We build research machines to order, one customer at a time. A university robotics laboratory has asked us for an adult-size walking humanoid robot, for gait research and public demonstrations.

1. Volume: one robot a year at most.
2. It has 32 driven axes in all. It walks, uses arms, hands and head, and performs slow tai chi figures, which include standing on one bent leg.
3. It walks at 0.8 km/h or more on flat indoor floors.
4. It is 1.4 to 1.75 m tall with straight legs, weighs no more than 85 kg, and passes a door 700 mm wide with its arms hanging.
5. Each arm reaches at least 550 mm from shoulder to fingertip, and each hand holds 0.5 kg.
6. It carries a 48 V battery for 30 minutes of demonstration, and its own computers, cameras, loudspeakers and a display. It takes commands by wireless network and by a plug-in cable.
7. It can be stopped by a button on its body and by radio, and stays stopped until somebody resets it.
8. The laboratory always works with an overhead safety sling with two legs, whose shackles have 8 mm pins. Either leg alone may have to catch the robot after 50 mm of slack; reckon with 4.7 kN. The head must turn freely under the sling.
9. It is used in dry, heated rooms. Visitors come close, so fingers must be kept out of the drives.
10. Cost aim: 200,000 euros for material, bought units and work, without software.
11. We have a general machine shop with lathes, mills, grinding, welding and an assembly room. Our usual suppliers cast, forge, mould, extrude, print, form sheet and tube, cut gears, heat-treat, plate, paint and make electronics.

The designer's answer:

**What one bent leg must carry**

1. *Load cases.* I plan for 76 kg. In a low stance on one leg the thigh leans 38°, so the knee stands 312 × sin 38° = 0.19 m ahead of the load. About 68 kg rests on it: 68 × 9.81 × 0.19 = 127 N m. I design for 150. Hip roll holds the trunk, head and arms (39 kg at 90 mm) and the other leg (19 kg at 180 mm): 68 N m. An ankle cannot be loaded beyond the outer edge of the sole's pads: 746 N × 0.124 m = 92 N m in pitch, and 746 × 0.0765 = 57 N m in roll.

2. *Pace.* Steps of 0.33 m in 1.2 s give 0.99 km/h. The knee then folds 24.4° in 0.6 s, a mean of 41°/s.

3. *Spending 32 axes.* Six per leg, seven per arm, two per hand and two in the neck make 32. A motor for every finger would make 38, and a waist joint would have to take its axis from neck or hands.

4. *Proportions.* Ankle height, shin, thigh and the height from hips to crown are 150, 320, 312 and 798 mm, 1,580 in all. Shoulders 470 apart and arms 94 wide make 564 mm.

**Fitting the drives between two legs**

5. *Gears.* Strain wave gears with crossed roller bearings give a high ratio in a short length. The knee needs size 25 (229 N m peak); size 20 stops at 120, below the 127 of standing on one bent leg. Twenty joints share one pattern in three sizes: eight of size 25 in hips and knees, four of size 20 in the ankles, eight of size 17 in the arms. That repeats turned parts and serves the cost aim.

6. *Motors beside the gears.* In line, a size 25 gear (62 mm) and the knee motor (106 mm) take 168 mm, with only 180 between the hips. So the motors of hip pitch, knee and ankle pitch lie crosswise beside the gears and drive by toothed belts outside the outer plate. The legs are 126 mm wide, 54 apart, with a 10 mm blister over each of these belts. Yaw and roll motors also lie beside their gears and drive by belts.

| Joint | Rated / peak, N m |
|---|---|
| Knee, 280 W, 457:1 | 125 / 229 |
| Hip pitch, 200 W, 320:1 | 62 / 176 |
| Hip roll, 150 W, 571:1 | 69 / 176 |
| Hip yaw, 90 W, 320:1 | 31 / 82 |
| Ankle pitch, 150 W, 400:1 | 49 / 120 |
| Ankle roll, 90 W, 400:1 | 39 / 82 |

The knee's rating is 0.42 N m × 457 × 0.65. It turns at 84°/s.

7. *Hip and ankle.* A U-shaped cross reaches round the pitch gear, so roll and pitch axes meet. It is milled from solid 7075.

8. *Leg frames.* Two 8 mm plates of 7075, 96 mm apart, are joined by ribs. The gear's bearing carries one side of each fork and a 6902 bearing on a hollow pin the other. The pin floats, so the two never fight lengthwise. A cast thigh would need a pattern for two pieces a year and still need all its seats machined.

9. *Feet.* A six-axis force sensor stands on four rubber mounts above a 242 × 155 mm sole, and so measures everything that the leg puts into the floor.

**Power, and what happens when it stops**

10. *Battery.* Forty nickel-metal-hydride cells give 48 V × 10 Ah = 480 Wh, or 960 W for 30 minutes. Battery (66 mm), computers (96) and amplifiers (25) need 187 mm of depth, and the trunk frame has 170. The 7.2 kg battery therefore goes into a backpack, 124 mm behind the frame's middle, which moves the robot's centre of mass 7.2 / 76 × 124 = 12 mm back.

11. *Trunk frame.* Milled plates form a box. The 6 mm back plate carries six amplifiers and the power electronics, and takes their heat. Four more amplifiers sit in the legs, so one 7.5 mm loom reaches each thigh instead of every motor's lead. The input shafts fill the joints' centres, so looms pass outside in slack loops.

12. *No brakes.* Brakes would lock the joints but not stop a fall, and the sling is always there. Its lugs are the back plate's upper corners. Beside the 9 mm hole, 4,700 N / (2 × 7.5 × 6 mm²) = 52 MPa; under the pin, 4,700 / (8 × 6) = 98 MPa. The sling's plane lies 128 mm behind the neck's axis, and the head sweeps 117.

13. *Stop chain.* Button and radio contacts lie in series with a self-holding relay, which feeds the main contactor. Motor power stays off until reset; the computers stay on.

**Arms and hands**

14. *Arms.* Shoulder and upper arm have 90 W motors in line with size 17 gears: 12.6 N m rated, 54 peak. At the elbow the motor lies beside the gear with a 2:1 belt, for 25 N m. Forearm and neck need only 3 N m, so bought planetary gear motors serve there.

15. *Hands.* One motor bends four fingers through a drum, a steel cord and a sheave (0.4 × 2.05 × 0.95 = 0.78 N m at the knuckles); crossed cords curl the outer joints. The second turns the thumb.

**A skin without hard moulds**

16. Leg covers are shallow, drafted dishes, which suit vacuum-formed ABS. Trunk, arm, hand and head covers have bosses and undercuts and are printed in resin. Injection moulds for single pieces would break the cost aim.

**Making**
- Turned: gear cases, flanges, shafts and pins.
- Milled: plates, crosses, brackets, palms and finger links.
- Laser-cut: washers, sole pads, visor; also folded: backpack case and battery strap.
- Reamed together, and kept as pairs: most joints located by two dowels.
- Bought: gears, bearings, motors, belts, amplifiers, sensors, computers, battery.

**Assembly and service**
1. Build and shut each gear unit on the bench.
2. Build the trunk frame with hip yaw, shoulder and neck drives and the electrics.
3. Build each lower leg from the foot up, hang it on the thigh, and screw the leg to its yoke top.
4. Fit battery, backpack and trunk covers.
5. Add arms, then head. An arm must come off again before its chest side cover can.

**Check against the brief**
1. One a year: met; no piece needs a hard mould or die.
2. 32 axes: met. One-leg stance: 127 N m against 125 rated and 229 peak, so a low pose is held for a limited time; to be tested. Hip roll also works at its rating.
3. 0.8 km/h: joint speeds allow 0.99; gait to be tested. It must keep the full weight off the toe's edge, where 746 N × 0.132 m = 98 N m nearly reaches the foot sensor's limit of 100.
4. Height 1,580 mm, mass 76 kg, width 564 mm: met.
5. Reach 240 + 228 + 184 = 652 mm: met. Holding 0.5 kg: the arm can with a bent elbow; the grip is to be tested with the glove on. A straight, level arm needs about 12 N m at the shoulder, by an estimate of its weights, against 12.6 rated, so that pose is to be tested. The four fingertips together press with only about 9 N, so loads need a wrapping grip.
6. 48 V, computers, cameras, sound, display and both networks: met. 30 minutes: to be tested.
7. Stop and reset: met.
8. Sling: met for a pull along the back plate, missed for a slanting one. The head clears the sling's plane by 11 mm, which serves while its legs hang straight; whether slack legs stay clear is to be tested. With 50 mm of slack, a leg spanning 1 m can bow √(525² − 500²) = 160 mm, so an elastic cord for each must go with the robot, and be fitted before the head first turns under the sling. It is 200 mm long and tied to its leg at two points 300 mm apart, the lower one 250 mm above the lug, where the crown reaches 177. There it gathers the slack, and in a catch it stretches until the leg is straight; its light pull may disturb gait measurements. A slanting pull, as in a forward fall, also bends the 6 mm lug back over its two M4 screws: at 45°, 4,700 N × sin 45° × 25.5 mm / (43 × 6² / 6 mm³) = 328 MPa across their holes, while its 6061-T6 yields at about 275. The shackle can't lean with such a pull, which therefore acts at its bow, some 25 mm above the pin: with 50.5 mm of lever the stress is about 650 MPa. Each lug needs a steel cheek behind it that reaches down over the frame's screws, cheek and screws worked out for the steepest slant, with the pull at the bow, and then tested; the shackle must still fit over it. The lugs lie behind the hips, so the robot hangs leaning forward.
9. Dry rooms: met. Fingers out of the drives: met at legs, trunk and elbows, where covers enclose the belts; missed at the wrists, whose small belts stay partly open between forearm and hand covers, and in the hands, whose cords lie partly open. A ribbed rubber sleeve must close each wrist, and a glove each hand; what they take from wrist travel and finger force is to be tested, and whether wrists and fingers, which seek their zero stops at a third of their current, still reach them.
10. Cost: not costed; material, bought units and work must be added up against the 200,000 euros before release. Shared gear units and covers without hard moulds serve it.

One more limit: with a thigh raised the full 65°, its motor meets the yoke beyond about 10° of hip roll. The motion computer must therefore limit the two angles together, and at 65° allow 8° of roll; the model still gives each joint its own full range.

**Lugs, sling cords, open wrists and hands: still to be drawn**

The model that follows doesn't yet have the lug cheeks, the sling's elastic cords, wrist sleeves or gloves. All four hold up its release.

design.py (build123d, millimetres) builds the pieces and their assembly, and ends with product, the parts list, where each made piece names the folder of its shop programs. Its other words: bodies: what moves as one, the first standing still; joins: how the copies of a body hold; joints: a tree, each at 0 in the pose drawn; stops: copies that meet at the end of a range; couples: gears, screws, belts and cables; cables: drawn only; order: each copy with the way it comes from, and how far; show: about six seconds of the product at work; yearly: how many are made in a year; spec: the ratings, loads, sizes and flows of such a product; drives: what moves each axis; tools: tool points with their payload; balances: it walks, flies, swims or balances; tolerances: datums, sizes and fits that matter, by piece. Part 1 of 5:

FILE: design.py
"""BHR-01, an adult-size walking humanoid with 32 driven axes. In every link's frame x is forward, y left and z up."""

import math
from collections import defaultdict
from contextlib import contextmanager
from functools import cache
from types import SimpleNamespace as Sizes

from build123d import *


# ---------------------------------------------------------------- skeleton
THIGH, SHIN, ANKLE_HEIGHT, HIP_Y = 312, 320, 150, 90
SHOULDER_X, SHOULDER_Y, SHOULDER_Z = 8, 235, 556  # heights in the trunk count from the hip axes
UPPER_ARM, FOREARM = 240, 228
HEAD_X, HEAD_Z = 27, 708
RIGHT, LEFT = -1, 1
SIDE = {RIGHT: "right", LEFT: "left"}
POSE = {
    RIGHT: Sizes(hip_roll=-7, hip_pitch=0, knee=55, shoulder_pitch=-1, shoulder_roll=16, elbow=74, wrist=3),
    LEFT: Sizes(hip_roll=-6, hip_pitch=30, knee=70, shoulder_pitch=0, shoulder_roll=16, elbow=77, wrist=-3),
}

# ---------------------------------------------------------------- fits and screws
# Screws are class 12.9 in the joints and 10.9 elsewhere; all are set with threadlocker, which also seals the gears' tapped holes.
# Pressed rings and pins go in with retaining compound, and the faces of each gear's case are closed with liquid sealant.
FIT, PRESS, LEAD = 0.04, 0.02, 0.5  # play of a spigot in its H7 bore; interference of a bearing or pin; lead-in chamfer
EDGE_BREAK = 0.2  # of a sheet's cut edge
NIP = 0.2  # gap behind a retainer: its screws press it on the roller bearing's ring, which may be 0.1 under its width
DISC_NIP = 0.02  # largest gap under a clamp disc's spigot, which is faced to suit its own ring and hub: the screws draw it solid on the hub
DISC_RELIEF = 1.5  # chamfer at a clamp disc's bore, which keeps its spigot off the 685 in the hub
PITCH = {1.6: 0.35, 2: 0.4, 2.5: 0.45, 3: 0.5, 4: 0.7, 5: 0.8, 6: 1, 8: 1.25}
CLEAR = {1.6: 1.8, 2: 2.4, 2.5: 2.9, 3: 3.4, 4: 4.5, 5: 5.5, 6: 6.6}
CAP_HEAD = {1.6: 3, 2: 3.8, 2.5: 4.5, 3: 5.5, 4: 7, 5: 8.5, 6: 10}  # ISO 4762
BUTTON_HEAD = {2.5: (4.7, 1.3), 3: (5.7, 1.65), 4: (7.6, 2.2), 5: (9.5, 2.75), 6: (10.5, 3.3)}  # ISO 7380
KEY = {1.6: 1.5, 2: 1.5, 2.5: 2, 3: 2.5, 4: 3, 5: 4, 6: 5}
BALL_BEARING = {685: (5, 11, 5, 6.9), 688: (8, 16, 5, 10.6), 3804: (20, 32, 10, 23.8), 6902: (15, 28, 7, 19.2)}  # bore, outside, width, inner ring
PORT_D = 26  # a cable port: it passes a loom's plug, and takes a slit grommet
LEG_LOOM_D, ARM_LOOM_D = 7.5, 4
DOWEL_D, YOKE_DOWEL_D, DOWEL_L = 4, 5, 12  # dowels locate the frame's butt joints and take their shear
DIAMOND = Sizes(d=3.95, land=1.2, across=3, shank=6)  # a flexspline's second pin is relieved, and takes up 0.08 in the distance of the two holes
DOWEL_SLOT = Sizes(w=4.02, travel=1)  # for the second of two dowels that stand far apart

# ---------------------------------------------------------------- strain wave joints
# z = 0 is the face of the plate that carries the joint; the gear hangs below it and the pulley stands above.
COVER_T, COVER_SPIGOT, MOTOR_SPIGOT, SPIGOT_H, HOUSING_WALL = 7, 38, 44, 2.5, 3
SHAFT_D, SHAFT_END, SET_SCREW_Z, FLAT, WASHER_T, DISC_SPIGOT = 8, 16.5, 5, 0.5, 1, 2
END_FLOAT, SPLINE_HOLES, IN_LINE_TIES, BOSS_PIN_L, RETAINER_RIM, SLIP = 0.2, 12, 60, 16, 1.5, 0.02


def gear(**sizes):
    """A cup-type strain wave set with its crossed roller bearing, and the heights that follow from them."""
    g = Sizes(**sizes)
    g.radius = g.od / 2 + HOUSING_WALL
    g.ring_low = -COVER_T - g.ring_w
    g.cup_low = -COVER_T - g.cup
    g.bearing_top = g.cup_low - g.disc_t
    g.bearing_low = g.bearing_top - g.bearing_w
    g.hub_top = g.bearing_top - DISC_SPIGOT
    g.face = g.bearing_low - g.flange_t
    g.set_screw_z = g.ring_low - g.wave_hub_h / 2
    g.notched = g.bearing_d - g.boss_pcd - g.boss_m < 2  # the flexspline's screws would leave the flange's hub no wall
    return g


# Torques in N m: rated, the most that the load may average, and the repeated peak. Sizes 25 and 20 are of the high-torque series.
G25 = gear(size=25, ratio=160, rated=87, average=140, peak=229, efficiency=0.65, od=85, ring_w=10, pcd=75, skip=6, stack_m=4, stack_l=65, teeth_d=63.5, cup=31.8,
           boss=40, boss_t=5.3, boss_bore=20, boss_pcd=30, boss_n=8, boss_m=6, boss_l=22, boss_pins=2, pin_pcd=33, wave_hub=25, wave_hub_h=5.2,
           bearing_d=40, bearing_od=65, bearing_w=10, rollers=52, disc_t=3.2, retainer_t=5,
           flange_d=58, flange_t=10, out_pcd=48, out_m=5, spread=20, pilot=20, dowel=6, dowel_l=14, grams=(210, 84, 126, 93, 67))
G20 = gear(size=20, ratio=160, rated=52, average=64, peak=120, efficiency=0.65, od=70, ring_w=7.5, pcd=62, skip=6, stack_m=3, stack_l=60, teeth_d=50.8, cup=28.8,
           boss=32, boss_t=4.3, boss_bore=16, boss_pcd=24, boss_n=8, boss_m=5, boss_l=25, boss_pins=0, wave_hub=21, wave_hub_h=4.7,
           bearing_d=30, bearing_od=55, bearing_w=10, rollers=42, disc_t=2.7, retainer_t=4.5,
           flange_d=50, flange_t=8.5, out_pcd=42, out_m=4, spread=14, pilot=18, dowel=5, dowel_l=12, grams=(130, 56, 84, 71, 49))
G17 = gear(size=17, ratio=120, rated=24, average=39, peak=54, efficiency=0.7, od=60, ring_w=6.5, pcd=54, skip=2, stack_m=3, stack_l=55, teeth_d=43.2, cup=27.9,
           boss=27, boss_t=3.6, boss_bore=11, boss_pcd=19, boss_n=6, boss_m=5, boss_l=22, boss_pins=0, wave_hub=19, wave_hub_h=4.6,
           bearing_d=25, bearing_od=41, bearing_w=8, rollers=32.7, disc_t=3.1, retainer_t=3.5,
           flange_d=38, flange_t=7, out_pcd=31, out_m=4, spread=20, pilot=12, dowel=4, dowel_l=10, grams=(75, 30, 45, 29, 21))
TORQUE_LIMIT = {"hip yaw": 82, "hip roll": 176, "hip pitch": 176, "ankle roll": 82}  # these amplifiers are set below their gears' peak

# Motors with their encoders; torque in N m
M280 = Sizes(name="Motor 280 W", d=54, body=96, encoder=10, shaft_d=6, shaft=21, pilot=16, pcd=30, m=3, n=4, torque=0.42, rpm=6400)
M200 = Sizes(name="Motor 200 W", d=50, body=80, encoder=10, shaft_d=6, shaft=21, pilot=16, pcd=30, m=3, n=4, torque=0.3, rpm=6400)
M150 = Sizes(name="Motor 150 W", d=40, body=71, encoder=18, shaft_d=6, shaft=21, pilot=16, pcd=30, m=3, n=4, torque=0.187, rpm=7000)
M90 = Sizes(name="Motor 90 W", d=38, body=58, encoder=10, shaft_d=6, shaft=18, pilot=16, pcd=30, m=3, n=4, torque=0.15, rpm=5700)
M20 = Sizes(name="Gear motor 20 W", d=32, body=70, encoder=10, shaft_d=8, shaft=21, pilot=14, pcd=22, m=3, n=4, torque=3, rpm=30)
M5 = Sizes(name="Gear motor 5 W", d=24, body=32, encoder=4, shaft_d=4, shaft=16, pilot=0, pcd=17, m=2.5, n=2, torque=0.85, rpm=24)
M3 = Sizes(name="Gear motor 3 W", d=14, body=36, encoder=4, shaft_d=4, shaft=22, pilot=0, pcd=11, m=1.6, n=2, torque=0.4, rpm=15)
SHAFT_FLATS = {M5.name: (5.5, 11), M3.name: (5, 18)}  # these shafts are round where they run in bushes
SHAFT_KEY = Sizes(w=2, l=14, z=13, in_shaft=1.2, in_hub=1)  # DIN 6885 A, on the 20 W gear motor's shaft

# Toothed belts of 3 mm pitch; the pulleys' teeth begin at low above the motor's face
BELT_PITCH, BELT_LAND, BELT_BACK = 3, 0.38, 0.8
WIDE = Sizes(name="3M-9", width=9, play=1, low=10.5, flange=2.1, flange_t=1)
NARROW = Sizes(name="3M-6", width=6, play=1, low=8.5, flange=2.1, flange_t=1)
FINE = Sizes(name="3GT-6", width=6, play=0.5, low=5.2, flange=1.2, flange_t=0.8)
MOTOR_HOLE, TENSION = 22, 2  # the hole that passes the motor's pulley; travel of the motor in its slots


def pitch_radius(teeth):
    return teeth * BELT_PITCH / math.tau


def belt(kind, teeth, small, large, motor, angle):
    """A belt and its two pulleys, by their teeth, to a motor that lies at that angle from the joint; span is the distance between the axes."""
    r, big, span = pitch_radius(small), pitch_radius(large), teeth * BELT_PITCH / 3
    for _ in range(20):
        a = math.asin((big - r) / span)
        span = (teeth * BELT_PITCH - math.pi * (big + r) - 2 * a * (big - r)) / (2 * math.cos(a))
    return Sizes(kind=kind, teeth=teeth, small=small, large=large, motor=motor, angle=angle, span=span, name=f"Belt {kind.name} x {teeth * BELT_PITCH}")


HIP_YAW_BELT, HIP_ROLL_BELT, HIP_PITCH_BELT = belt(WIDE, 86, 16, 32, M90, 45), belt(WIDE, 82, 14, 50, M150, 0), belt(WIDE, 92, 16, 32, M200, -1.5)
KNEE_BELT, ANKLE_PITCH_BELT, ANKLE_ROLL_BELT = belt(WIDE, 81, 14, 40, M280, 9), belt(WIDE, 120, 16, 40, M150, -2), belt(NARROW, 85, 16, 40, M90, 0)
ELBOW_BELT, WRIST_BELT, PALM_BELT = belt(NARROW, 61, 16, 32, M90, -14), belt(FINE, 50, 14, 22, M5, 0), belt(FINE, 43, 14, 22, M5, 0)
BELTS = (HIP_YAW_BELT, HIP_ROLL_BELT, HIP_PITCH_BELT, KNEE_BELT, ANKLE_PITCH_BELT, ANKLE_ROLL_BELT, ELBOW_BELT, WRIST_BELT, PALM_BELT)

# The light swivel of forearms and neck; z = 0 is the motor's face
SWIVEL = Sizes(flange_d=52, flange_t=4, pcd=45, od=38, floor=3, bore=29, top=21, face=27.5, hub_d=34, out_pcd=27, pilot=12, set_screw_z=8.5)

# ---------------------------------------------------------------- legs
GAP, PLATE, THIN_PLATE = 48, 8, 6  # half the room between a leg's plates; plate thicknesses
IDLER = Sizes(flange_d=36, flange_t=2.5, body=19, bore=10, pcd=28, gap=1, hub_d=34)
HIP_CROSS = Sizes(gear=G25, radius=31, room=47, wall=7, web=12, boss=66, end=74, access=9)
ANKLE_CROSS = Sizes(gear=G20, radius=28, room=39, wall=6, web=11, boss=58, end=77, access=7.5)
YOKE_REAR = -HIP_CROSS.room - HIP_CROSS.wall + G25.face
YOKE_FRONT, YOKE_FRONT_T, YOKE_LOW, YOKE_TOP, YOKE_HALF = HIP_CROSS.end + IDLER.gap, 10, 96, 108, 44
YOKE_SCREWS_Y, YOKE_DOWEL_Y, YAW_FACE = (-33, -13, 13, 33), 23, 121
# The leg's loom passes through the yoke's top, near the yaw axis, and turns with it. It is laid from the window into the seat on the outer side, and slides in a grommet there
YOKE_WINDOWS, YOKE_PORT = [(-94, -66, 28), (-94, -32, 13.5)], Sizes(x=-52, y=20, hole=16, bore=11)  # windows: from, to, half width
HIP_COVER_H, HIP_COVER_SCREWS = 16, [(-25, 46), (25, 46)]

# Outlines are bands drawn round circles (x, z, radius); a negative radius is a hollow.
THIGH_OUTLINE = [(0, 0, 55), (-47, -56, 12), (-170, -192, -151), (0, -THIGH, 54), (60, -78, 12), (88, -22, -30)]
SHIN_OUTLINE = [(12, -89, 30), (-12, -89, 30), (0, -SHIN, 47), (68, -262, -31)]
HIP_BLISTER = [(-10, 6, 36), (-39, -53, 11), (4, -99, 23)]
KNEE_BLISTER = [(9, -222, 23), (0, -THIGH, 25)]
ANKLE_BLISTER = [(-7, -184, 24), (0, -SHIN, 25)]
PLATE_INSET, LEG_COVER_T, COVER_GAP, SKIRT, BLISTER_H, COVER_EDGE = 3.5, 2, 5, 14, 10, 5
THIGH_PORT, THIGH_PORT_D = (8, -176), 18
THIGH_COVER_SCREWS = [(41, 14), (-17, -132), (45, -214), (5, -355)]
SHIN_COVER_SCREWS = [(0, -70), (-24, -141), (24, -222), (0, -358)]
RIB_L, RIB_SCREWS, FRONT_RIB_L, FRONT_RIB_SCREWS, FRONT_RIB_DOWELS, FRONT_RIB_LEAN = 72, (-24, 24), 188, (-80, 0, 80), (-60, 60), 4.5
THIGH_REAR_RIB, THIGH_FRONT_RIB, SHIN_REAR_RIB, SHIN_FRONT_RIB, SHIN_RIB_LEAN = (-10.5, -167), (57, -172), (-32.5, -159), (31.3, -159), 1.5
THIGH_AMPLIFIER, SHIN_AMPLIFIER, RIB_PORTS = (22.5, -166.5), (0, -117), (42, 34)
THIGH_WINDOW, SHIN_WINDOW = (1, -199, 45, -134, 10), ((0, -96), (0, -140), 34)  # fingers reach the nodes' plugs through these
KNEE_R, KNEE_ROOM, KNEE_WEB, LUG_IN, LUG_OUT, LUG_END, KNEE_PORT = 51, 47, 12, 27.5, 38.5, -122, (18, -78)
LUG_SCREWS, LUG_DOWELS = ([(x, z) for x in (-32.5, 32.5) for z in heights] for heights in ((-87, -112), (-99.5,)))

FOOT_OUTLINE = [(-113, -170, 7), (121, -170, 7), (118, -96, 10), (78, -77, 13), (0, -9, -89), (-80, -74, 9), (-113, -72, 7)]
FOOT_HALF, FOOT_WALL, PAD_T, SOLE_T = 80, 2.5, 4, 8
SOLE_LOW = PAD_T - ANKLE_HEIGHT
HEEL, TOE, SOLE_SCREWS_X = -117, 125, (-95, 0, 100)
PAD_L, PAD_W = 60, 44
FOOT_FRONT, FOOT_REAR = ANKLE_CROSS.room + ANKLE_CROSS.wall - G20.face, -ANKLE_CROSS.end - IDLER.gap
BASE_TOP, BASE_T, BASE_R, HEEL_DISC_R = -82, 12, 52, 45
PRONG_Y, FRONT_SCREW_Y, FRONT_DOWEL_Y, REAR_SCREW_Y, REAR_DOWEL_Y = 40, 27, 35.5, 10, 19
SENSOR = Sizes(x=-8, d=80, h=28, pcd=60)
MOUNT_D, MOUNT_H, MOUNT_PITCH, MOUNT_STUDS = 25, 10, 104, (7, 13)
BELT_COVER_H, BELT_COVER_SCREWS = 13.5, [(-19, -45), (19, -45)]

# ---------------------------------------------------------------- trunk
FRAME_REAR, FRAME_FRONT, FRAME_HALF, FRAME_TOP, TRUNK_LOW = -98, 72, 126, 600, 118
PELVIS_LOW, SHELF_LOW = YAW_FACE - G25.face, 318
BACK = FRAME_REAR - THIN_PLATE
SIDE_Y = FRAME_HALF - PLATE / 2
PELVIS_SCREWS_X, TOP_SCREWS_X, BACK_SCREWS_Z, SHELF_SCREWS_X = (-80, -45, 55), (-75, -45, 55), (245, 345, 455, 575), (-35, 45)
SIDE_DOWELS_X, BACK_DOWEL_Z = (-62, 40), 400
YAW_RELIEF = Sizes(half=34, h=2.5, r=7)  # in a side plate's lower edge, over the tips of the hip yaw gear's screws
PELVIS_BACK_SCREWS_Y, TRAY_SCREWS_Y = (-110, 110), (-100, -35, 35, 100)
# The safety sling's two legs go to lugs on the back plate, behind the head's sweep. Each takes a shackle with an 8 mm pin, and bears the whole catch
LIFTING_LUG = Sizes(y=114, z=621, r=12, hole=9, root=(74, 25), newtons=4700)
# Sections of the skin: height, half width, front of the flank, and where the front's flat ends (x, y)
TRUNK_ROWS = [(TRUNK_LOW, 148, 80, 103, 110), (186, 148, 81, 109, 110), (315, 157, 90, 128, 100), (640, 157, 165, 212, 45)]
TRUNK_TOP, CHEST_SLOPE, WAIST_Z, SEAM_X, SEAM, SKIN_T = 612, [(168, 462), (95, 605)], 315, 76, 0.5, 2.5
CHEST_SIDE_SCREWS = [(-80, 345), (55, 345), (-80, 545), (55, 545)]
WAIST_SIDE_SCREWS = [(-80, 215), (55, 215), (-10, 306)]
CHEST_SCREWS_Z, BELLY_SCREWS_Z = (365, 520), (235, 285)
WAIST_SLOT, SLOT_BAR, BAND_GROOVE, ARM_PORT = (28, 168, 56, 15), 3, (1.5, 0.8), (-52, 520)
DISPLAY = Sizes(z=408, w=104, h=92, t=6, sunk=4)
PACK_REAR, PACK_SHEET, PACK_TOP, PACK_SCREWS_Z, HOOD_SCREWS_Z = -198, 1.5, 400, (140, 255, 365), (420, 540)
HOOD_OUTLINE = [(-80, 380), (-80, 553), (-121, 553, 8), (-168, 512, 40), (-192, 452, 80), (PACK_REAR, 384), (PACK_REAR, 380)]
HOOD_LOUVRES = [((-168, 472), (-118, 472)), ((-160, 491), (-118, 491)), ((-152, 510), (-118, 510)), ((-170, 416), (-120, 454))]
HOOD_LEDGE = Sizes(circles=[(-208, 491, 5), (-165, 491, 5), (-165, 505, 5)], half=122)  # across the hood's rear; the hood is drawn off by it
PACK_PORTS, GROMMET_HOLE, PORT_SLIT = [(-129, 386), (-129, 271)], 14, 9
# Cut-outs in the backpack's rear (y, z): 22 mm stop button, 21 x 24 rocker switch, GX16 socket, 16 mm reset button and M12 service socket
STOP_AT, STOP_HOLE, SWITCH_AT, SWITCH_HOLE = (90, 368), 22.3, (-30, 383), (22, 19.2)
CHARGE_AT, RESET_AT, SERVICE_AT, PANEL_HOLE = (-90, 383), (45, 383), (-90, 353), 16.2
# Electrics in trunk and backpack (y, z; computers, inertial unit and radio x, y)
AMPLIFIER = Sizes(w=54, l=76, h=18, post=5, holes=(46, 68))
BOARD_T, SMALL_BOARD, POWER_BOARD = 1.6, Sizes(w=46, l=70, holes=(39, 62)), Sizes(w=132, l=76, holes=(122, 66))
NODE_PLUGS = {"in": (0, 31), "A": (-15, 0), "B": (15, 0), "out": (0, -31)}  # their latches face the free middle of the board
FOREARM_PLUGS = {"in": (-8, -1), "A": (8, -1), "B": (-10, 1), "hand": (5, 1)}  # across the board, and at which end
NECK_PLUGS = {"in": (-8, -1), "A": (8, -1), "B": (-8, 1)}
FUSE_X = 40.8  # the battery's rails have 80 V blade fuses of ATO size, whose holders have a peg through the board
FUSES_AT = {"main": (5, -16.5), "service": (19.5, -11), "shunt": (15, 10), "24 V": (FUSE_X, 17),
            "left arm": (-FUSE_X, 15.2), "right arm": (FUSE_X, 6.8), "left leg": (-FUSE_X, -8.8), "right leg": (FUSE_X, -17.2)}
POWER_PLUGS = {"12 V": (-47, 31), "left fan": (-33, 32), "coil": (-20, 31), "neck": (-4, 31), "shunt": (14, 32), "right fan": (33, 32), "24 V": (47, 31),
               "left arm": (-57, 11), "right arm": (57, 11), "left leg": (-57, -13), "right leg": (57, -13), "computer": (-14, 11), "contactor": (2, -1),
               "stop": (-50, -32), "reset": (-36, -32), "radio": (-21, -32), "battery": (0, -32), "main switch": (20, -31), "charger": (34, -31), "thermistors": (48, -32)}
PLUG_H = 10  # where a cable leaves an upright socket
HIP_AMPLIFIERS, ARM_AMPLIFIERS = (32, 262), [(30, 434), (88, 434)]
NECK_BOARD_AT, POWER_BOARD_AT, FAN_AT, FAN_PITCH = (0, 530), (0, 386), (72, 518), 50
CONVERTER, CONTACTOR = Sizes(w=58, l=46, h=24, ears=54), Sizes(w=32, l=36, h=40, ears=46)
CONVERTERS_AT, CONTACTOR_AT = {"Converter 24 V": (-66, 456), "Shunt regulator": (0, 456), "Converter 12 V": (66, 456)}, (0, 508)
WIRELESS, WIRELESS_AT = Sizes(w=18, l=60, h=36, ears=68), (-107, 456)  # under the resin hood, which its aerial sees through
BATTERY = Sizes(w=206, l=217, h=66)  # seven staggered rows of six places for D cells, 33 x 61.5: forty cells, the fuse and the socket
STRAP_Z, STRAP_W, STRAP_Y, PEG_Y = 215, 25, 115, 75
COMPUTER, COMPUTER_AT = Sizes(w=90, l=96, h=72, ears=106), (5, 56)
SENSOR_BOX, INERTIAL_AT, RADIO_AT = Sizes(w=44, l=40, h=30, ears=50), (36, 0), (-30, 0)

# ---------------------------------------------------------------- arms
BLOCK_X, TWIST_FACE, BRACKET_T, CAP_END = -10, -44, 18, -81
ROLL_FACE = BLOCK_X - G17.face
BRACKET_BASE, BRACKET_BASE_T = SHOULDER_Y - FRAME_HALF + G17.face, 14
BULKHEAD_TOP, BULKHEAD_HALF, ARM_PLATE_Y, ARM_COVER_SCREW_Y = TWIST_FACE + G17.face, 35, 26, 12
ARM_LUG = Sizes(x=28, w=14, t=10, low=-131, screws=(-110, -126), dowel=-118)  # two of these carry the arm's plate
CAP_CORNER = 15
CAP_OPENING = Sizes(w=20, angle=65)  # a sector of the cap's rounded corner passes the plug of the shoulder's roll motor
ARM_OUTLINE = [(34, -81, 9), (-34, -81, 9), (0, -UPPER_ARM, 40), (236, -190, -200)]
ARM_HALF, ARM_EDGE, ARM_COVER_T, ARM_OPENING_Z = 47, 8, 2, -169
ELBOW_FACE, ELBOW_LUG_T, ELBOW_END = -G17.face - ARM_PLATE_Y, 6, -50
FOREARM_TOP, RAIL_IN, RAIL_OUT, FORK_IN, FORK_OUT, FORK_R, BRIDGE = ELBOW_END - SWIVEL.face, 16.5, 23.5, 12, 16, 9, (-164, -159)
FOREARM_BOARD_Z, FOREARM_COVER_SCREWS = -120, [(1, -102), (-1, -140)]
FOREARM_HALF_X, FOREARM_HALF_Y, CUFF_R, CUFF_END = 36, 33, 31, -221
FOREARM_PORT, FOREARM_PORT_D, FOREARM_SLIT = (17, -66), 9, 4.5
CUBE, CUBE_H, WRIST_PIN_D, BUSH_OD = 11.9, 12, 5, 8
WRIST_RANGE, THUMB_RANGE, WRIST_STOP_D, THUMB_STOP_D, STOP_L = 45, (45, 135), 3, 2.5, 8  # these axes find their zero against stop pins
SMALL_BUSH = Sizes(od=5.5, l=3)  # the shafts of the wrist, finger and thumb motors run in these
WRIST_TENSION, WRIST_MOTOR_TURN, WRIST_SUNK = 1.5, 36, 2.5  # travel of a wrist motor in its slots; so turned, a key reaches its screws inside the belt; wall under them
PULLEY_BRACKET = Sizes(w=8, heel=-26, foot_t=4.5, riser=(-12.5, -8), arm=12.8, screws=[(-22.5, 0, 0), (-17, 0, 0)])  # from the wrist motor's axis and face
PALM_HALF, THUMB_Z, DRUM_Z, KNUCKLE_Z, PALM_END, PALM_WALL = 12.5, -59.5, -74, -94, -86, 4
THUMB_WALL, DRUM_WALL, HEEL_WALL, PALM_STEP, PALM_SCREWS = 21, -19, -25, -50.4, [(23, THUMB_Z), (-27, -49.5), (0, -84)]
POST_L, POSTS = 15, [(10, -10, 0), (10, 10, 0)]  # two spacers carry the plate with the outer bush of the thumb's or drum's shaft
FINGER_W, FINGER_PITCH, FINGER_R, TONGUE, KNUCKLE_D = 14, 20.5, 6.5, 6, 4
CORD_D, ELASTIC_D, GROOVE_W, GROOVE_R, FORK_DEPTH, BASE_SCREW_X = 0.6, 1.5, 4, 5, 10, -4
CLAMP_X, CLAMP_Y, CLAMP_Z = 3.2, 4, -11  # a sunk screw on each face of a link holds a cord under its head
CORD_Y, CORD_HOLE, THUMB_CORD_X, FERRULE_L = 5.8, 2.2, 35, 2  # cord holes in the palm's bar
# One loop of 7 x 49 steel cord runs from the drum round the sheave and back, and both closes and opens the fingers
LOOP_D, BALL_D, FIST = 0.8, 3, 75  # the cord; its swaged balls; degrees at each of a finger's three joints when its tip reaches the palm
DRUM = Sizes(d=7, low=PALM_WALL + 0.3, w=5.2, hub=12, top=16, screw_z=13, cord_r=4.2, cord_turn=50, clamp_turn=100)
SHEAVE = Sizes(root=7.6, rim=8.5, w=4.5, groove=1.3, pin_r=5, pin_d=2.5, slot=2.9, room=18.6, bar_relief=1, guard_y=6, guard=4)
PROXIMAL, SHORT_PROXIMAL, MIDDLE, DISTAL = 38, 27, 26, 26
FINGERS = {"index": 1.5, "middle": 0.5, "ring": -0.5, "little": -1.5}

# ---------------------------------------------------------------- head
HEAD_R, HEAD_END_R, HEAD_HALF, EAR_HALF, EAR_WELL_R, EAR_SEAM = 90, 83, 68.5, 110, 29, 2
TILT_FACE, HEAD_PLATE_T, EAR_PCD, EAR_LEAD_Z, NECK_Y = 57.5, 5, 70, -21.5, 30
CAMERA_BAR_X, CAMERA_BAR_HALF, CAMERA_Y, CAMERA = 42, 22, 32, Sizes(w=30, l=26, h=18, ears=34)
EAR_LEAD_HOLE, CAMERA_LEAD_HOLE = 7, 12  # each is lined with a rubber bush
VISOR_R, VISOR_T, VISOR_HALF, VISOR_CORNER, VISOR_LOW, VISOR_HIGH, BEZEL = 97, 2, 54, 22, -13, 37, 4  # its low and high edges are in degrees


# ================================================================ sketches and features
X, Y, Z = Vector(1, 0, 0), Vector(0, 1, 0), Vector(0, 0, 1)
ORIGIN = [(0, 0, 0)]
CUT, KEEP = Mode.SUBTRACT, Mode.INTERSECT


def polar(radius, angle):
    return radius * math.cos(math.radians(angle)), radius * math.sin(math.radians(angle))


def ring(pcd, count, z=0, start=0):
    return [(*polar(pcd / 2, start + 360 * i / count), z) for i in range(count)]


def grid(width, length, z=0):
    return [(x * width / 2, y * length / 2, z) for x in (-1, 1) for y in (-1, 1)]


def axes(origin, z, x=None):
    """A frame at origin with these axes."""
    return Location(Plane(origin, x_dir=x, z_dir=z))


def points(frame, spots):
    return [(frame * Pos(*spot)).position for spot in spots]


def heading(frame, way):
    return (frame * Pos(*way)).position - frame.position


def outline(*corners):
    """A polygon; a third number rounds that corner."""
    with BuildSketch() as sketch:
        with BuildLine():
            Polyline(*[c[:2] for c in corners], close=True)
        make_face()
        for x, y, radius in (c for c in corners if len(c) > 2):
            fillet(sketch.vertices().sort_by_distance((x, y, 0))[0], radius)
    return sketch.sketch


def rectangle(x0, y0, x1, y1, radius=0):
    return outline(*[(x, y, radius) if radius else (x, y) for x, y in ((x0, y0), (x1, y0), (x1, y1), (x0, y1))])


def disc(diameter, x=0, y=0):
    with BuildSketch() as sketch:
        with Locations((x, y)):
            Circle(diameter / 2)
    return sketch.sketch


def band(circles, inset=0):
    """The outline of a band drawn anticlockwise round circles (x, y, radius); it passes inside those of negative radius."""
    circles = [(x, y, r - inset) for x, y, r in circles]
    normals = [math.atan2(d - b, c - a) - math.acos((r - s) / math.hypot(c - a, d - b))
               for (a, b, r), (c, d, s) in zip(circles, circles[1:] + circles[:1])]
    on = lambda circle, a: (circle[0] + circle[2] * math.cos(a), circle[1] + circle[2] * math.sin(a))
    with BuildSketch() as sketch:
        with BuildLine():
            for i, circle in enumerate(circles):
                before, after = normals[i - 1], normals[i]
                turn = (after - before) % math.tau - math.tau * (circle[2] < 0)
                if circle[2]:
                    ThreePointArc(on(circle, before), on(circle, before + turn / 2), on(circle, after))
                Line(on(circle, after), on(circles[(i + 1) % len(circles)], after))
        make_face()
    return sketch.sketch


def slot(a, b, width):
    return band([(*a, width / 2), (*b, width / 2)])


def along_x(sketch, x0, x1, mode=Mode.ADD):
    """Extrudes a sketch in (y, z)."""
    extrude(Plane.YZ.offset(x0) * sketch, amount=x1 - x0, dir=X, mode=mode)


def along_y(sketch, y0, y1, mode=Mode.ADD):
    """Extrudes a sketch in (x, z)."""
    extrude(Plane.XZ.offset(-y0) * sketch, amount=y1 - y0, dir=Y, mode=mode)


def along_z(sketch, z0, z1, mode=Mode.ADD):
    """Extrudes a sketch in (x, y)."""
    extrude(Plane.XY.offset(z0) * sketch, amount=z1 - z0, dir=Z, mode=mode)


def turned(*corners, mode=Mode.ADD):
    """Revolves a profile (r, z) about Z; a third number chamfers that corner."""
    profile = []
    for i, (r, z, *size) in enumerate(corners):
        for other in (corners[i - 1], corners[(i + 1) % len(corners)]) if size else ():
            step = size[0] / math.dist((r, z), other[:2])
            profile.append((r + (other[0] - r) * step, z + (other[1] - z) * step))
        profile += [] if size else [(r, z)]
    revolve(Plane.XZ * outline(*profile), Axis.Z, mode=mode)


def rods(spots, way, diameter, length, mode=Mode.ADD):
    """Cylinders that start at the spots and run against way."""
    with Locations(*[axes(spot, way) for spot in spots]):
        Cylinder(diameter / 2, length, align=(Align.CENTER, Align.CENTER, Align.MAX), mode=mode)


def drill(spots, way, diameter, depth):
    """Plain holes in a face that looks along way."""
    rods(spots, way, diameter, depth, CUT)


def lead_in(spots, way, diameter, lead=LEAD):
    """A chamfer at the mouth of a bore."""
    with Locations(*[axes(spot, way) for spot in spots]):
        Cone(diameter / 2, diameter / 2 + lead, lead, align=(Align.CENTER, Align.CENTER, Align.MAX), mode=CUT)


def seat(spots, way, diameter, depth, lead=LEAD):
    """H7 bores, with a lead-in."""
    rods(spots, way, diameter, depth, CUT)
    if lead:
        lead_in(spots, way, diameter, lead)


def tap(spots, way, m, depth, blind=False):
    """Tapped holes at their major diameter; a blind one is drilled two pitches deeper."""
    rods(spots, way, m, depth, CUT)
    if blind:
        rods(spots, way, round(m - PITCH[m], 2), depth + 2 * PITCH[m], CUT)


def threads(spots, way, m, depth):
    """The tapped holes of a bought unit."""
    return [{"male": False, "d": m, "pitch": PITCH[m], "from": list(Vector(s)), "to": list(Vector(s) - way * depth)} for s in spots]


def wells(spots, way, m, height, floor=4):
    """Screw holes in a cover's bosses, which stand on the spots: each head lies in a well above the floor."""
    drill([Vector(s) + way * height for s in spots], way, CAP_HEAD[m] + 1.2, height - floor)
    drill([Vector(s) + way * height for s in spots], way, CLEAR[m], height)


def dowel_seats(spots, way, d=DOWEL_D):
    """Blind holes into which dowels are pressed by half their length."""
    seat(spots, way, d - PRESS, DOWEL_L / 2 + 1, 0.3)


def stack_spots(g, z=0):
    """The holes of a circular spline whose screws go on into the joint's plate."""
    return [spot for i, spot in enumerate(ring(g.pcd, SPLINE_HOLES, z)) if i % g.skip]


def tie_spots(g, belted, z=0):
    """Two more screws hold in the cover and keep the gear unit shut; their tips clock it on the plate."""
    return ring(g.pcd, 2, z, 0 if belted else IN_LINE_TIES)


def boss_spots(g, z=0):
    return ring(g.boss_pcd, g.boss_n, z, 180 / g.boss_n)


def boss_pin_spots(g, z=0):
    return ring(g.pin_pcd, g.boss_pins, z)


def output_spots(g, z=0):
    return [(*polar(g.out_pcd / 2, a + b), z) for a in (90, 270) for b in (-g.spread, g.spread)]


def motor_spots(motor, z=0, x=0):
    return [(a + x, b, z) for a, b, _ in ring(motor.pcd, motor.n, z, WRIST_MOTOR_TURN if motor is M5 else 45)]


def motor_holes(motor):
    """The hip's pitch motor has twice as many, so that its socket can be turned by 45 degrees."""
    return ring(motor.pcd, 2 * motor.n) if motor is M200 else motor_spots(motor)


def swivel_spots(z=0):
    return [(*polar(SWIVEL.pcd / 2, a), z) for a in (30, 150, 210, 330)]


def gear_mount(frame, g, thickness, drive=None):
    """What a plate needs to carry a joint: the pilot bore, a ring of tapped holes, two that clock it and, with a belt, the motor's slots."""
    out = -heading(frame, Z)
    if drive:
        slots = [slot((x - TENSION / 2, y), (x + TENSION / 2, y), CLEAR[3]) for x, y, _ in motor_spots(drive.motor, x=drive.span)]
        extrude([frame * s.face() for s in slots], amount=thickness, dir=-out, mode=CUT)
        drill(points(frame, [(drive.span, 0, 0)]), out, MOTOR_HOLE, thickness)
    seat(points(frame, ORIGIN), out, COVER_SPIGOT if drive else MOTOR_SPIGOT, thickness)
    tap(points(frame, stack_spots(g)), out, g.stack_m, thickness)
    drill(points(frame, tie_spots(g, drive)), out, CLEAR[g.stack_m], thickness)


def flange_mount(frame, g, thickness, far_side=0):
    """What a link needs to sit on an output flange, which lies on the frame's +z side: pilot, dowel hole and four screw holes.
    With a bearing on the far side, so far away, the pilot is bored through from there, in line with its seat."""
    out = heading(frame, Z)
    if far_side:
        seat(points(frame, [(0, 0, -far_side)]), -out, g.pilot, far_side, 0)
        lead_in(points(frame, ORIGIN), out, g.pilot)
    else:
        seat(points(frame, ORIGIN), out, g.pilot, 3)
    seat(points(frame, [(g.out_pcd / 2, 0, 0)]), out, g.dowel, thickness, 0)
    drill(points(frame, output_spots(g)), out, CLEAR[g.out_m], thickness)


def idler_mount(frame, thickness=PLATE):
    """The bore and tapped holes for an idler pin, whose flange lies on the frame's +z side."""
    seat(points(frame, ORIGIN), heading(frame, Z), IDLER.body, thickness)
    tap(points(frame, ring(IDLER.pcd, 3)), heading(frame, Z), 3, thickness)


def hub_mount(frame, thickness):
    """The pilot and screw holes for a swivel's hub, which lies on the frame's +z side."""
    seat(points(frame, ORIGIN), heading(frame, Z), SWIVEL.pilot, thickness)
    drill(points(frame, ring(SWIVEL.out_pcd, 4, 0, 45)), heading(frame, Z), CLEAR[3], thickness)


def on_y(spots, y):
    return [(x, y, z) for x, z in spots]


def on_x(spots, x):
    return [(x, y, z) for y, z in spots]


def toward(angle, up=1):
    """A direction in the side view: so many degrees forward of straight up (or down)."""
    return Vector(math.sin(math.radians(angle)), 0, up * math.cos(math.radians(angle)))


# ================================================================ standard parts and bought units
def make_screw(standard, m, length):
    """ISO 4762 cap, ISO 7380 button head or ISO 4026 set screw."""
    r, tip = m / 2, 0.12 * m
    with BuildPart() as screw:
        if standard == "ISO4762":
            top, key = m, KEY[m]
            turned((0, -length), (r, -length, tip), (r, 0), (CAP_HEAD[m] / 2, 0), (CAP_HEAD[m] / 2, top, 0.1 * m), (0, top))
        elif standard == "ISO7380":
            (head, top), key = BUTTON_HEAD[m], KEY[m] * 0.8
            turned((0, -length), (r, -length, tip), (r, 0), (head / 2, 0), (head / 2, 0.15 * top), (0.45 * head, 0.4 * top), (0.22 * head, top), (0, top))
        else:
            top, key = 0, m / 2
            turned((0, -length), (r, -length, tip), (r, 0), (0, 0))
        with BuildSketch(Plane.XY.offset(top)):
            RegularPolygon(key / 2, 6, major_radius=False)
        extrude(amount=-0.42 * m, mode=CUT)
    return screw.part


def make_dowel(d, length):
    with BuildPart() as pin:
        turned((0, 0), (d / 2, 0, d / 10), (d / 2, length, d / 10), (0, length))
    return pin.part


def make_diamond_pin():
    """Its head bears on two lands, along y, and has room along x."""
    r, head, land, half, lead = DOWEL_D / 2, DIAMOND.d / 2, DIAMOND.land / 2, DIAMOND.across / 2, DOWEL_D / 10
    with BuildPart() as pin:
        turned((0, 0), (r, 0, lead), (r, DIAMOND.shank), (head, DIAMOND.shank), (head, BOSS_PIN_L, lead), (0, BOSS_PIN_L))
        for s in (-1, 1):
            along_z(outline((s * land, -r), (s * half, 0), (s * land, r), (s * DOWEL_D, r), (s * DOWEL_D, -r)), DIAMOND.shank, BOSS_PIN_L, CUT)
    return pin.part


def make_nut():
    """ISO 4032 M6."""
    with BuildPart() as nut:
        with BuildSketch():
            RegularPolygon(5, 6, major_radius=False)
        extrude(amount=5.2)
        turned((3, 0), (5, 0), (6, 0.6), (6, 4.6), (5, 5.2), (3, 5.2), mode=KEEP)
    return nut.part


def make_sleeve(bore, outside, length):
    """Spacers, bushes and ferrules."""
    with BuildPart() as sleeve:
        turned((bore / 2, 0), (outside / 2, 0), (outside / 2, length), (bore / 2, length))
    return sleeve.part


def make_cord_ball():
    with BuildPart() as ball:
        Sphere(BALL_D / 2)
        Cylinder(LOOP_D / 2, BALL_D, mode=CUT)
    return ball.part


def make_inner_ring(number):
    bore, _, width, inner = BALL_BEARING[number]
    with BuildPart() as race:
        turned((bore / 2, 0, 0.3), (inner / 2, 0), (inner / 2, width), (bore / 2, width, 0.3))
    return race.part


def make_outer_ring(number):
    _, outside, width, inner = BALL_BEARING[number]
    with BuildPart() as race:
        turned((inner / 2 + 0.2, 0), (outside / 2, 0, 0.3), (outside / 2, width, 0.3), (inner / 2 + 0.2, width))
    return race.part


def make_roller_ring(g, outer):
    r, middle, ridge = g.rollers / 2, g.bearing_low + g.bearing_w / 2, 0.27 * g.bearing_w
    edge, track = (g.bearing_od / 2, r + 0.25) if outer else (g.bearing_d / 2, r - 0.25)
    with BuildPart() as race:
        turned((edge, g.bearing_low, LEAD), (track, g.bearing_low), (track, middle - ridge), (track + ridge, middle),
               (track, middle + ridge), (track, g.bearing_top), (edge, g.bearing_top, LEAD))
    return race.part


def make_circular_spline(g):
    with BuildPart() as spline:
        turned((g.teeth_d / 2 + 0.05, g.ring_low), (g.od / 2, g.ring_low, LEAD), (g.od / 2, -COVER_T, LEAD), (g.teeth_d / 2 + 0.05, -COVER_T))
        drill(ring(g.pcd, SPLINE_HOLES, -COVER_T), Z, CLEAR[g.stack_m], g.ring_w)
    return spline.part


def make_flexspline(g):
    r, low, boss = g.teeth_d / 2 - 0.2, g.cup_low, g.boss / 2
    with BuildPart() as cup:
        turned((g.boss_bore / 2, low), (boss, low), (boss, low + 0.4), (r - 0.3, low + 0.4, 2.4), (r - 0.3, g.ring_low - 0.6), (r, g.ring_low), (r, -COVER_T),
               (r - 1, -COVER_T), (r - 1, low + 1.1, 2.1), (boss, low + 1.1), (boss, low + g.boss_t), (g.boss_bore / 2, low + g.boss_t))
        drill(boss_spots(g, low + g.boss_t), Z, CLEAR[g.boss_m], g.boss_t)
        if g.boss_pins:
            seat(boss_pin_spots(g, low + g.boss_t), Z, DOWEL_D, g.boss_t, 0)
    return cup.part


def make_wave_generator(g, bore=SHAFT_D):
    """Ordered with its hub towards the cup."""
    r, top, low = g.teeth_d / 2 - 1.4, -COVER_T - 0.3, g.ring_low - g.wave_hub_h
    with BuildPart() as plug:
        turned((bore / 2, top), (r - 5, top), (r - 5, top - 2), (r - 2, top - 2), (r - 2, top), (r, top), (r, g.ring_low),
               (g.wave_hub / 2, g.ring_low), (g.wave_hub / 2, low), (bore / 2, low))
        for way in (X, Y):
            tap([way * g.wave_hub / 2 + Z * g.set_screw_z], way, 3, g.wave_hub / 2)
    return plug.part


def keyed_socket(frame, length, depth=4):
    """The hollow of a socket in a face that looks along the frame's z; its plug fits one way only."""
    half = length / 2
    extrude(frame * outline((-half, -3.5), (half, -3.5), (half - 2, 3.5), (2 - half, 3.5)), amount=depth, dir=-heading(frame, Z), mode=CUT)


def motor_socket(motor):
    """In the encoder's can; the knee's motor reaches through the inner plate, and has its socket nearer the shaft."""
    return axes((motor.d / 2, 0, 10 - motor.body) if motor is M280 else (motor.d / 2 - 1.5, 0, -motor.body - min(motor.encoder / 2, 5)), X, Y)


def make_motor(motor):
    r, end = motor.d / 2, -motor.body - motor.encoder
    room, bore = 0.3 * motor.d, motor.shaft_d / 2 + 0.05
    nose = [(motor.pilot / 2, 0), (motor.pilot / 2, 2), (bore, 2)] if motor.pilot else [(bore, 0)]
    with BuildPart() as case:
        turned((0, end), (r - 1.5, end, 0.5), (r - 1.5, -motor.body), (r, -motor.body, 0.5), (r, 0, 0.5), *nose,
               (bore, -8), (room, -8), (room, 4 - motor.body), (0, 4 - motor.body))
        tap(motor_holes(motor), Z, motor.m, 2 * motor.m)
        if motor.encoder >= 10:
            keyed_socket(motor_socket(motor), 14)
    return case.part


def make_rotor(motor):
    r, core = motor.shaft_d / 2, 0.3 * motor.d - 0.3
    with BuildPart() as rotor:
        turned((0, 4.2 - motor.body), (core, 4.2 - motor.body), (core, -8.2), (r, -8.2), (r, motor.shaft, 0.3), (0, motor.shaft))
        if motor is M20:
            key, half = SHAFT_KEY, (SHAFT_KEY.l - SHAFT_KEY.w) / 2
            along_x(slot((0, key.z - half), (0, key.z + half), key.w), r - key.in_shaft, r, CUT)
        else:
            along_z(rectangle(r - FLAT, -r, r, r), *SHAFT_FLATS.get(motor.name, (3, motor.shaft)), CUT)
    return rotor.part


def make_shaft_key():
    half = (SHAFT_KEY.l - SHAFT_KEY.w) / 2
    with BuildPart() as key:
        along_z(slot((-half, 0), (half, 0), SHAFT_KEY.w), 0, SHAFT_KEY.w)
    return key.part


def passes_plate(teeth):
    """Whether a joint's pulley goes through the hole for its gear's cover; a larger one is fitted last."""
    return pitch_radius(teeth) - BELT_LAND < COVER_SPIGOT / 2


def pulley_set_screw_z(kind, teeth=0):
    """In the hub, or between the teeth where there is no hub or the plate hides it."""
    return kind.low + 3 if kind is FINE or not passes_plate(teeth) else SET_SCREW_Z


def make_pulley(kind, teeth, bore, flanged):
    """A pulley at its height above the motor's face. The motor's has the flanges; the joint's has none, so that the belt slides on from its end.
    The wrist's have no hub: the set screw sits between the teeth."""
    r, high, t = pitch_radius(teeth) - BELT_LAND, kind.low + kind.width + kind.play, kind.flange_t * flanged
    rim, hub, foot = r + kind.flange * flanged, bore / 2 + 4, 2.5 if flanged else 1
    neck = [(bore / 2, kind.low - t)] if kind is FINE else [(bore / 2, foot), (hub, foot), (hub, kind.low - t)]
    edge = [(rim, kind.low - t), (rim, kind.low), (r, kind.low), (r, high), (rim, high), (rim, high + t)] if flanged else [(r, kind.low), (r, high)]
    with BuildPart() as pulley:
        turned(*neck, *edge, (bore / 2, high + t))
        with BuildSketch(Plane.XY.offset(kind.low)):
            with PolarLocations(r, teeth, 180 / teeth):
                Circle(0.3 * BELT_PITCH)
        extrude(amount=high - kind.low, mode=CUT)
        tap([(rim, 0, pulley_set_screw_z(kind, teeth))], X, 3, rim)
    return pulley.part


def make_belt(drive):
    kind = drive.kind
    wheels, low = [(0, 0, pitch_radius(drive.large)), (drive.span, 0, pitch_radius(drive.small))], kind.low + kind.play / 2
    with BuildPart() as loop:
        along_z(band(wheels, -BELT_BACK), low, low + kind.width)
        along_z(band(wheels, BELT_LAND), low, low + kind.width, CUT)
    return loop.part


def make_force_sensor():
    r = SENSOR.d / 2
    with BuildPart() as sensor:
        turned((0, 0), (r, 0, LEAD), (r, 12), (r - 2, 12), (r - 2, 15), (r, 15), (r, SENSOR.h, LEAD), (0, SENSOR.h))
        tap(ring(SENSOR.pcd, 4, SENSOR.h, 45), Z, 6, 10)
        tap(ring(SENSOR.pcd, 4), -Z, 6, 10)
        keyed_socket(Pos(0, 0, SENSOR.h), 12)
    return sensor.part


def make_rubber_mount():
    """Rubber bonded between two plates with M6 studs."""
    low, top = -MOUNT_STUDS[0], MOUNT_H + MOUNT_STUDS[1]
    with BuildPart() as mount:
        turned((0, low), (3, low, 0.6), (3, 0), (MOUNT_D / 2, 0), (MOUNT_D / 2, MOUNT_H), (3, MOUNT_H), (3, top, 0.6), (0, top))
    return mount.part


def make_amplifier():
    """A two-axis plug-in amplifier on its base plate, with four posts for the node board."""
    a = AMPLIFIER
    with BuildPart() as unit:
        along_z(rectangle(-a.w / 2, -a.l / 2, a.w / 2, a.l / 2, 3), 0, a.h)
        rods(grid(*a.holes, a.h + a.post), Z, 6, a.post)
        drill(grid(*a.holes, a.h + a.post), Z, CLEAR[3], a.h + a.post)
    return unit.part


def ear_spots(box, z=3):
    return [(0, -box.ears / 2, z), (0, box.ears / 2, z)]


def make_cased_unit(box, lens=0):
    """Computers, converters, contactor, sensors and cameras: a case with two ears, and a keyed socket or a lens on top."""
    with BuildPart() as unit:
        along_z(rectangle(-box.w / 2, -box.l / 2, box.w / 2, box.l / 2, 2), 0, box.h)
        along_z(slot((0, -box.ears / 2), (0, box.ears / 2), 8), 0, 3)
        if lens:
            rods([(0, 0, box.h + lens)], Z, 14, lens)
        else:
            keyed_socket(Pos(0, 0, box.h), box.w - 10)
        drill(ear_spots(box), Z, CLEAR[3], 3)
    return unit.part


BATTERY_SOCKET = axes((-46, -58, BATTERY.l), Z, Y)


def make_battery():
    b = BATTERY
    with BuildPart() as pack:
        along_z(rectangle(-b.h, -b.w / 2, 0, b.w / 2, 6), 0, b.l)
        keyed_socket(BATTERY_SOCKET, 28)
    return pack.part


def make_fan():
    with BuildPart() as fan:
        along_z(rectangle(-30, -30, 30, 30, 4), 0, 15)
        turned((14.5, 0), (28.5, 0), (28.5, 15), (14.5, 15), mode=CUT)
        with BuildSketch(Plane.XY.offset(3)):
            with PolarLocations(21, 7):
                Rectangle(17, 5, rotation=20)
        extrude(amount=9)
        drill(grid(FAN_PITCH, FAN_PITCH, 15), Z, 4.3, 15)
    return fan.part


def make_stop_button():
    """For a panel hole of 22.3; the contact block fits through it."""
    with BuildPart() as button:
        turned((0, -40), (9.5, -40), (9.5, -13), (11, -13), (11, 0), (14.75, 0), (14.75, 11, 1), (9, 11), (9, 20), (20, 20, 1), (20, 36, 6), (0, 39))
    return button.part


def make_stop_nut():
    return make_sleeve(22, 29, 6)

def make_main_switch():
    """A snap-in rocker switch with its two poles in series; rocker and body are one piece"""
    with BuildPart() as switch:
        along_z(rectangle(-10.5, -12, 10.5, 12), 0, 2)
        along_z(rectangle(-9.5, -10.85, 9.5, 10.85), -11, 0)
        along_y(outline((-8.3, 2), (8.3, 2), (8.3, 5.1), (-8.3, 3.1)), -9.5, 9.5)
        for s in (-1, 1):
            along_y(outline((s * 9.4, -PACK_SHEET), (s * 10.1, -PACK_SHEET - 0.2), (s * 9.4, -8)), -3, 3)
            for pole in (-1, 1):
                along_y(rectangle(s * 3.1, -17.1, s * 3.9, -11), pole * 1.5, pole * 6.3)
    return switch.part


def make_charge_socket():
    """GX16 with four pins; its flange lies behind the panel."""
    with BuildPart() as socket:
        turned((0, -7.5), (8, -7.5), (8, -2.5), (9.5, -2.5), (9.5, 0), (8, 0), (8, 11.5, 0.4), (6.6, 11.5), (6.6, 1), (0, 1))
        rods(ring(7.6, 4, 9.5, 45), Z, 2, 21.5)
    return socket.part


def make_reset_button():
    """For a panel hole of 16.2; knob and body are one piece"""
    with BuildPart() as button:
        turned((0, -24), (6, -24), (6, -14), (8, -14), (8, 0), (9, 0), (9, 2, 1), (6, 2), (6, 1.5), (0, 1.5))
    return button.part


def make_panel_nut(flats=18, height=2):
    """M16."""
    with BuildPart() as nut:
        with BuildSketch():
            RegularPolygon(flats / 2, 6, major_radius=False)
            Circle(8, mode=CUT)
        extrude(amount=height)
    return nut.part


def make_service_socket():
    """M12, D-coded, for Ethernet; its flange lies on the panel."""
    with BuildPart() as socket:
        turned((0, -15), (8, -15), (8, 0), (10, 0), (10, 4, 0.4), (6, 4), (6, -5), (4.2, -5), (4.2, 3.5), (0, 3.5))
        drill(ring(5.5, 4, 3.5, 45), Z, 1, 9)
        rods(ring(5.5, 4, -15, 45), Z, 1.4, 4)
    return socket.part


def make_speaker():
    with BuildPart() as speaker:
        turned((0, -17), (14.5, -17), (14.5, -9), (22.4, -9), (28.9, -2.5), (28.9, 0), (25, 0), (23, -2), (21, -1), (11, -6), (7, -4), (0, -3))
    return speaker.part


def make_display():
    with BuildPart() as panel:
        along_z(rectangle(-DISPLAY.w / 2, -DISPLAY.h / 2, DISPLAY.w / 2, DISPLAY.h / 2, 4), -DISPLAY.t, 0)
    return panel.part


def make_grommet(hole, bore, wall):
    r, lip = hole / 2, hole / 2 + 2
    with BuildPart() as grommet:
        turned((bore / 2, -2), (lip, -2), (lip, 0), (r, 0), (r, wall), (lip, wall), (lip, wall + 2), (bore / 2, wall + 2))
    return grommet.part


# ================================================================ pieces of the joints
def gear_housing(g):
    top, low = -COVER_T - 2.8, g.bearing_low + RETAINER_RIM
    cup, shoulder = round(g.teeth_d / 2 + 1.4), g.bearing_od / 2 - 2.5
    with BuildPart() as housing:
        turned((g.od / 2, top, LEAD), (g.radius, top, LEAD), (g.radius, low, LEAD), (g.bearing_od / 2, low, LEAD), (g.bearing_od / 2, g.bearing_top),
               (shoulder, g.bearing_top), (shoulder, g.cup_low - 0.8), (cup, g.cup_low - 0.8), (cup, g.ring_low), (g.od / 2, g.ring_low))
        drill(ring(g.pcd, SPLINE_HOLES, g.ring_low), Z, CLEAR[g.stack_m], g.ring_low - low)
    return housing.part


def cover_rim(g):
    """The part of a cover's profile that centres on the circular spline and closes the gear."""
    return [(g.radius, 0, LEAD), (g.radius, -COVER_T - 2.5, LEAD), (g.od / 2, -COVER_T - 2.5, LEAD), (g.od / 2, -COVER_T),
            (round(g.teeth_d / 2 + 1.4), -COVER_T), (round(g.teeth_d / 2 + 1.4), 1 - COVER_T)]


def input_cover(g):
    spigot, bearing = (COVER_SPIGOT - FIT) / 2, (BALL_BEARING[688][1] - PRESS / 2) / 2
    with BuildPart() as cover:
        turned((6.5, 0), (10, 0), (10, SPIGOT_H), (spigot, SPIGOT_H, LEAD), (spigot, 0), *cover_rim(g), (bearing, 1 - COVER_T, LEAD), (bearing, -1), (6.5, -1))
        drill(stack_spots(g), Z, CLEAR[g.stack_m], COVER_T)
        tap(tie_spots(g, belted=True), Z, g.stack_m, COVER_T)
    return cover.part


def make_motor_cover_17():
    spigot, clear = (MOTOR_SPIGOT - FIT) / 2, M90.d / 2 + 0.5
    with BuildPart() as cover:
        turned((M90.pilot / 2, 0, LEAD), (clear, 0), (clear, SPIGOT_H), (spigot, SPIGOT_H, LEAD), (spigot, 0), *cover_rim(G17), (M90.pilot / 2, 1 - COVER_T))
        drill(stack_spots(G17), Z, CLEAR[3], COVER_T)
        tap(tie_spots(G17, belted=False), Z, 3, COVER_T)
        drill(motor_spots(M90, 1 - COVER_T), -Z, 6, 3.2)
        drill(motor_spots(M90, 1 - COVER_T), -Z, CLEAR[3], COVER_T - 1)
    return cover.part


def retainer(g):
    """Clamps the bearing's outer ring and shields its seal. It centres on the ring, and its rim stands off the housing."""
    top, low, lip = g.bearing_low + RETAINER_RIM - NIP, g.bearing_low - g.retainer_t, g.flange_d / 2 + 0.5
    with BuildPart() as part:
        turned((g.bearing_od / 2, top, LEAD), (g.radius, top, LEAD), (g.radius, low, LEAD), (lip, low, LEAD), (lip, g.bearing_low), (g.bearing_od / 2, g.bearing_low))
        drill(ring(g.pcd, SPLINE_HOLES, top), Z, CLEAR[g.stack_m], top - low)
    return part.part


def screw_notches(g, z0, z1, width):
    """Where the flexspline's screws pass a hub that has no room for holes; the bearing sits on the lands between."""
    for (x, y, _), (u, v, _) in zip(boss_spots(g), ring(2 * g.bearing_d, g.boss_n, 0, 180 / g.boss_n)):
        along_z(slot((x, y), (u, v), width), z0, z1, CUT)


def output_flange(g):
    hub, shoulder, pilot, small = g.bearing_d / 2, g.rollers / 2 - 0.5, (g.pilot - FIT) / 2, (BALL_BEARING[685][1] - PRESS / 2) / 2
    back = g.bearing_low - 0.5
    with BuildPart() as flange:
        turned((small, g.hub_top, 0.3), (hub, g.hub_top, LEAD), (hub, g.bearing_low), (shoulder, g.bearing_low), (shoulder, back), (g.flange_d / 2, back, LEAD),
               (g.flange_d / 2, g.face, LEAD), (pilot, g.face), (pilot, g.face - 2, LEAD), (0, g.face - 2),
               (0, g.hub_top - 7), (4.5, g.hub_top - 7), (4.5, g.hub_top - 5), (small, g.hub_top - 5))
        if g.notched:
            screw_notches(g, g.bearing_low, g.hub_top, CLEAR[g.boss_m])
            tap(boss_spots(g, g.bearing_low), Z, g.boss_m, g.flange_t)
        else:
            tap(boss_spots(g, g.hub_top), Z, g.boss_m, 2 * g.boss_m, blind=True)
        if g.boss_pins:
            dowel_seats(boss_pin_spots(g, g.hub_top), Z)
        tap(output_spots(g, g.face), -Z, g.out_m, g.flange_t)
        seat([(g.out_pcd / 2, 0, g.face)], -Z, g.dowel - PRESS, g.flange_t, 0)
    return flange.part


def clamp_disc(g):
    """Centres the flexspline and clamps the bearing's inner ring; its spigot seats on the output flange's hub, so the flexspline's boss stays flat."""
    upper, lower, rim, end = (g.boss_bore - FIT) / 2, (g.bearing_d - FIT) / 2, g.rollers / 2 - 1, g.hub_top + DISC_NIP
    with BuildPart() as part:
        turned((4.25, g.cup_low + 2.5), (upper, g.cup_low + 2.5, 0.3), (upper, g.cup_low), (rim, g.cup_low, 0.3), (rim, g.bearing_top),
               (lower, g.bearing_top), (lower, end, 0.3), (4.25, end, DISC_RELIEF))
        if g.notched:
            screw_notches(g, g.hub_top, g.bearing_top, g.boss_m + 1)
        drill(boss_spots(g, g.cup_low), Z, CLEAR[g.boss_m], g.disc_t if g.notched else g.cup_low - end)
        if g.boss_pins:
            seat(boss_pin_spots(g, g.cup_low), Z, DOWEL_D, g.cup_low - end, 0)
    return part.part


def flexspline_washer(g):
    """Hard strip, which spreads the screws' heads over the boss and keeps the dowels in."""
    with BuildPart() as washer:
        along_z(disc(g.boss), 0, WASHER_T)
        drill([(0, 0, WASHER_T)], Z, g.boss_bore, WASHER_T)
        drill(boss_spots(g, WASHER_T), Z, CLEAR[g.boss_m], WASHER_T)
    return washer.part


def input_shaft(g):
    """Slips into a 685 in the output flange, with retaining compound, and floats in a 688 in the cover; it has a flat for the pulley and one for the wave generator."""
    r, journal, collar, end = SHAFT_D / 2, (BALL_BEARING[685][0] - SLIP) / 2, 1 - COVER_T - END_FLOAT, g.hub_top - 5
    with BuildPart() as shaft:
        turned((0, SHAFT_END), (r, SHAFT_END, LEAD), (r, collar), (5, collar), (5, -COVER_T - 0.3), (r, -COVER_T - 0.3), (r, g.ring_low - 7, LEAD),
               (3.25, g.ring_low - 7), (3.25, g.hub_top), (journal, g.hub_top), (journal, end, LEAD), (0, end))
        along_z(rectangle(r - FLAT, -r, r, r), SET_SCREW_Z - 2.5, SHAFT_END, CUT)
        along_z(rectangle(r - FLAT, -r, r, r), g.set_screw_z - 2.5, g.set_screw_z + 2.5, CUT)
    return shaft.part


def make_idler_pin():
    """Carries the far side of a fork in a 6902 bearing, in which it floats: the crossed roller bearing alone locates the joint."""
    body, journal, end = (IDLER.body - FIT) / 2, BALL_BEARING[6902][0] / 2, -PLATE - IDLER.gap - 7
    shoulder = -PLATE - IDLER.gap / 2
    with BuildPart() as pin:
        turned((IDLER.bore / 2, IDLER.flange_t, LEAD), (IDLER.flange_d / 2, IDLER.flange_t, LEAD), (IDLER.flange_d / 2, 0), (body, 0), (body, shoulder, 0.3),
               (journal, shoulder), (journal, end, LEAD), (IDLER.bore / 2, end))
        drill(ring(IDLER.pcd, 3, IDLER.flange_t), Z, CLEAR[3], IDLER.flange_t)
    return pin.part


def make_swivel_housing():
    s, bearing, floor = SWIVEL, (BALL_BEARING[3804][1] - PRESS) / 2, SWIVEL.top - BALL_BEARING[3804][2]
    with BuildPart() as housing:
        turned((M20.pilot / 2, 0, LEAD), (s.flange_d / 2, 0, LEAD), (s.flange_d / 2, s.flange_t, LEAD), (s.od / 2, s.flange_t), (s.od / 2, s.top, LEAD),
               (bearing, s.top, LEAD), (bearing, floor), (s.bore / 2, floor), (s.bore / 2, s.floor), (M20.pilot / 2, s.floor))
        along_z(rectangle(-s.flange_d, -s.od / 2 - 0.5, s.flange_d, s.od / 2 + 0.5), 0, s.top, KEEP)  # cables pass these flats
        drill(swivel_spots(), -Z, CLEAR[3], s.flange_t)
        drill(motor_spots(M20), -Z, CLEAR[3], s.floor)
        drill([(s.od / 2, 0, s.set_screw_z)], X, 4, 6)  # the key reaches the hub's set screw through this hole
    return housing.part
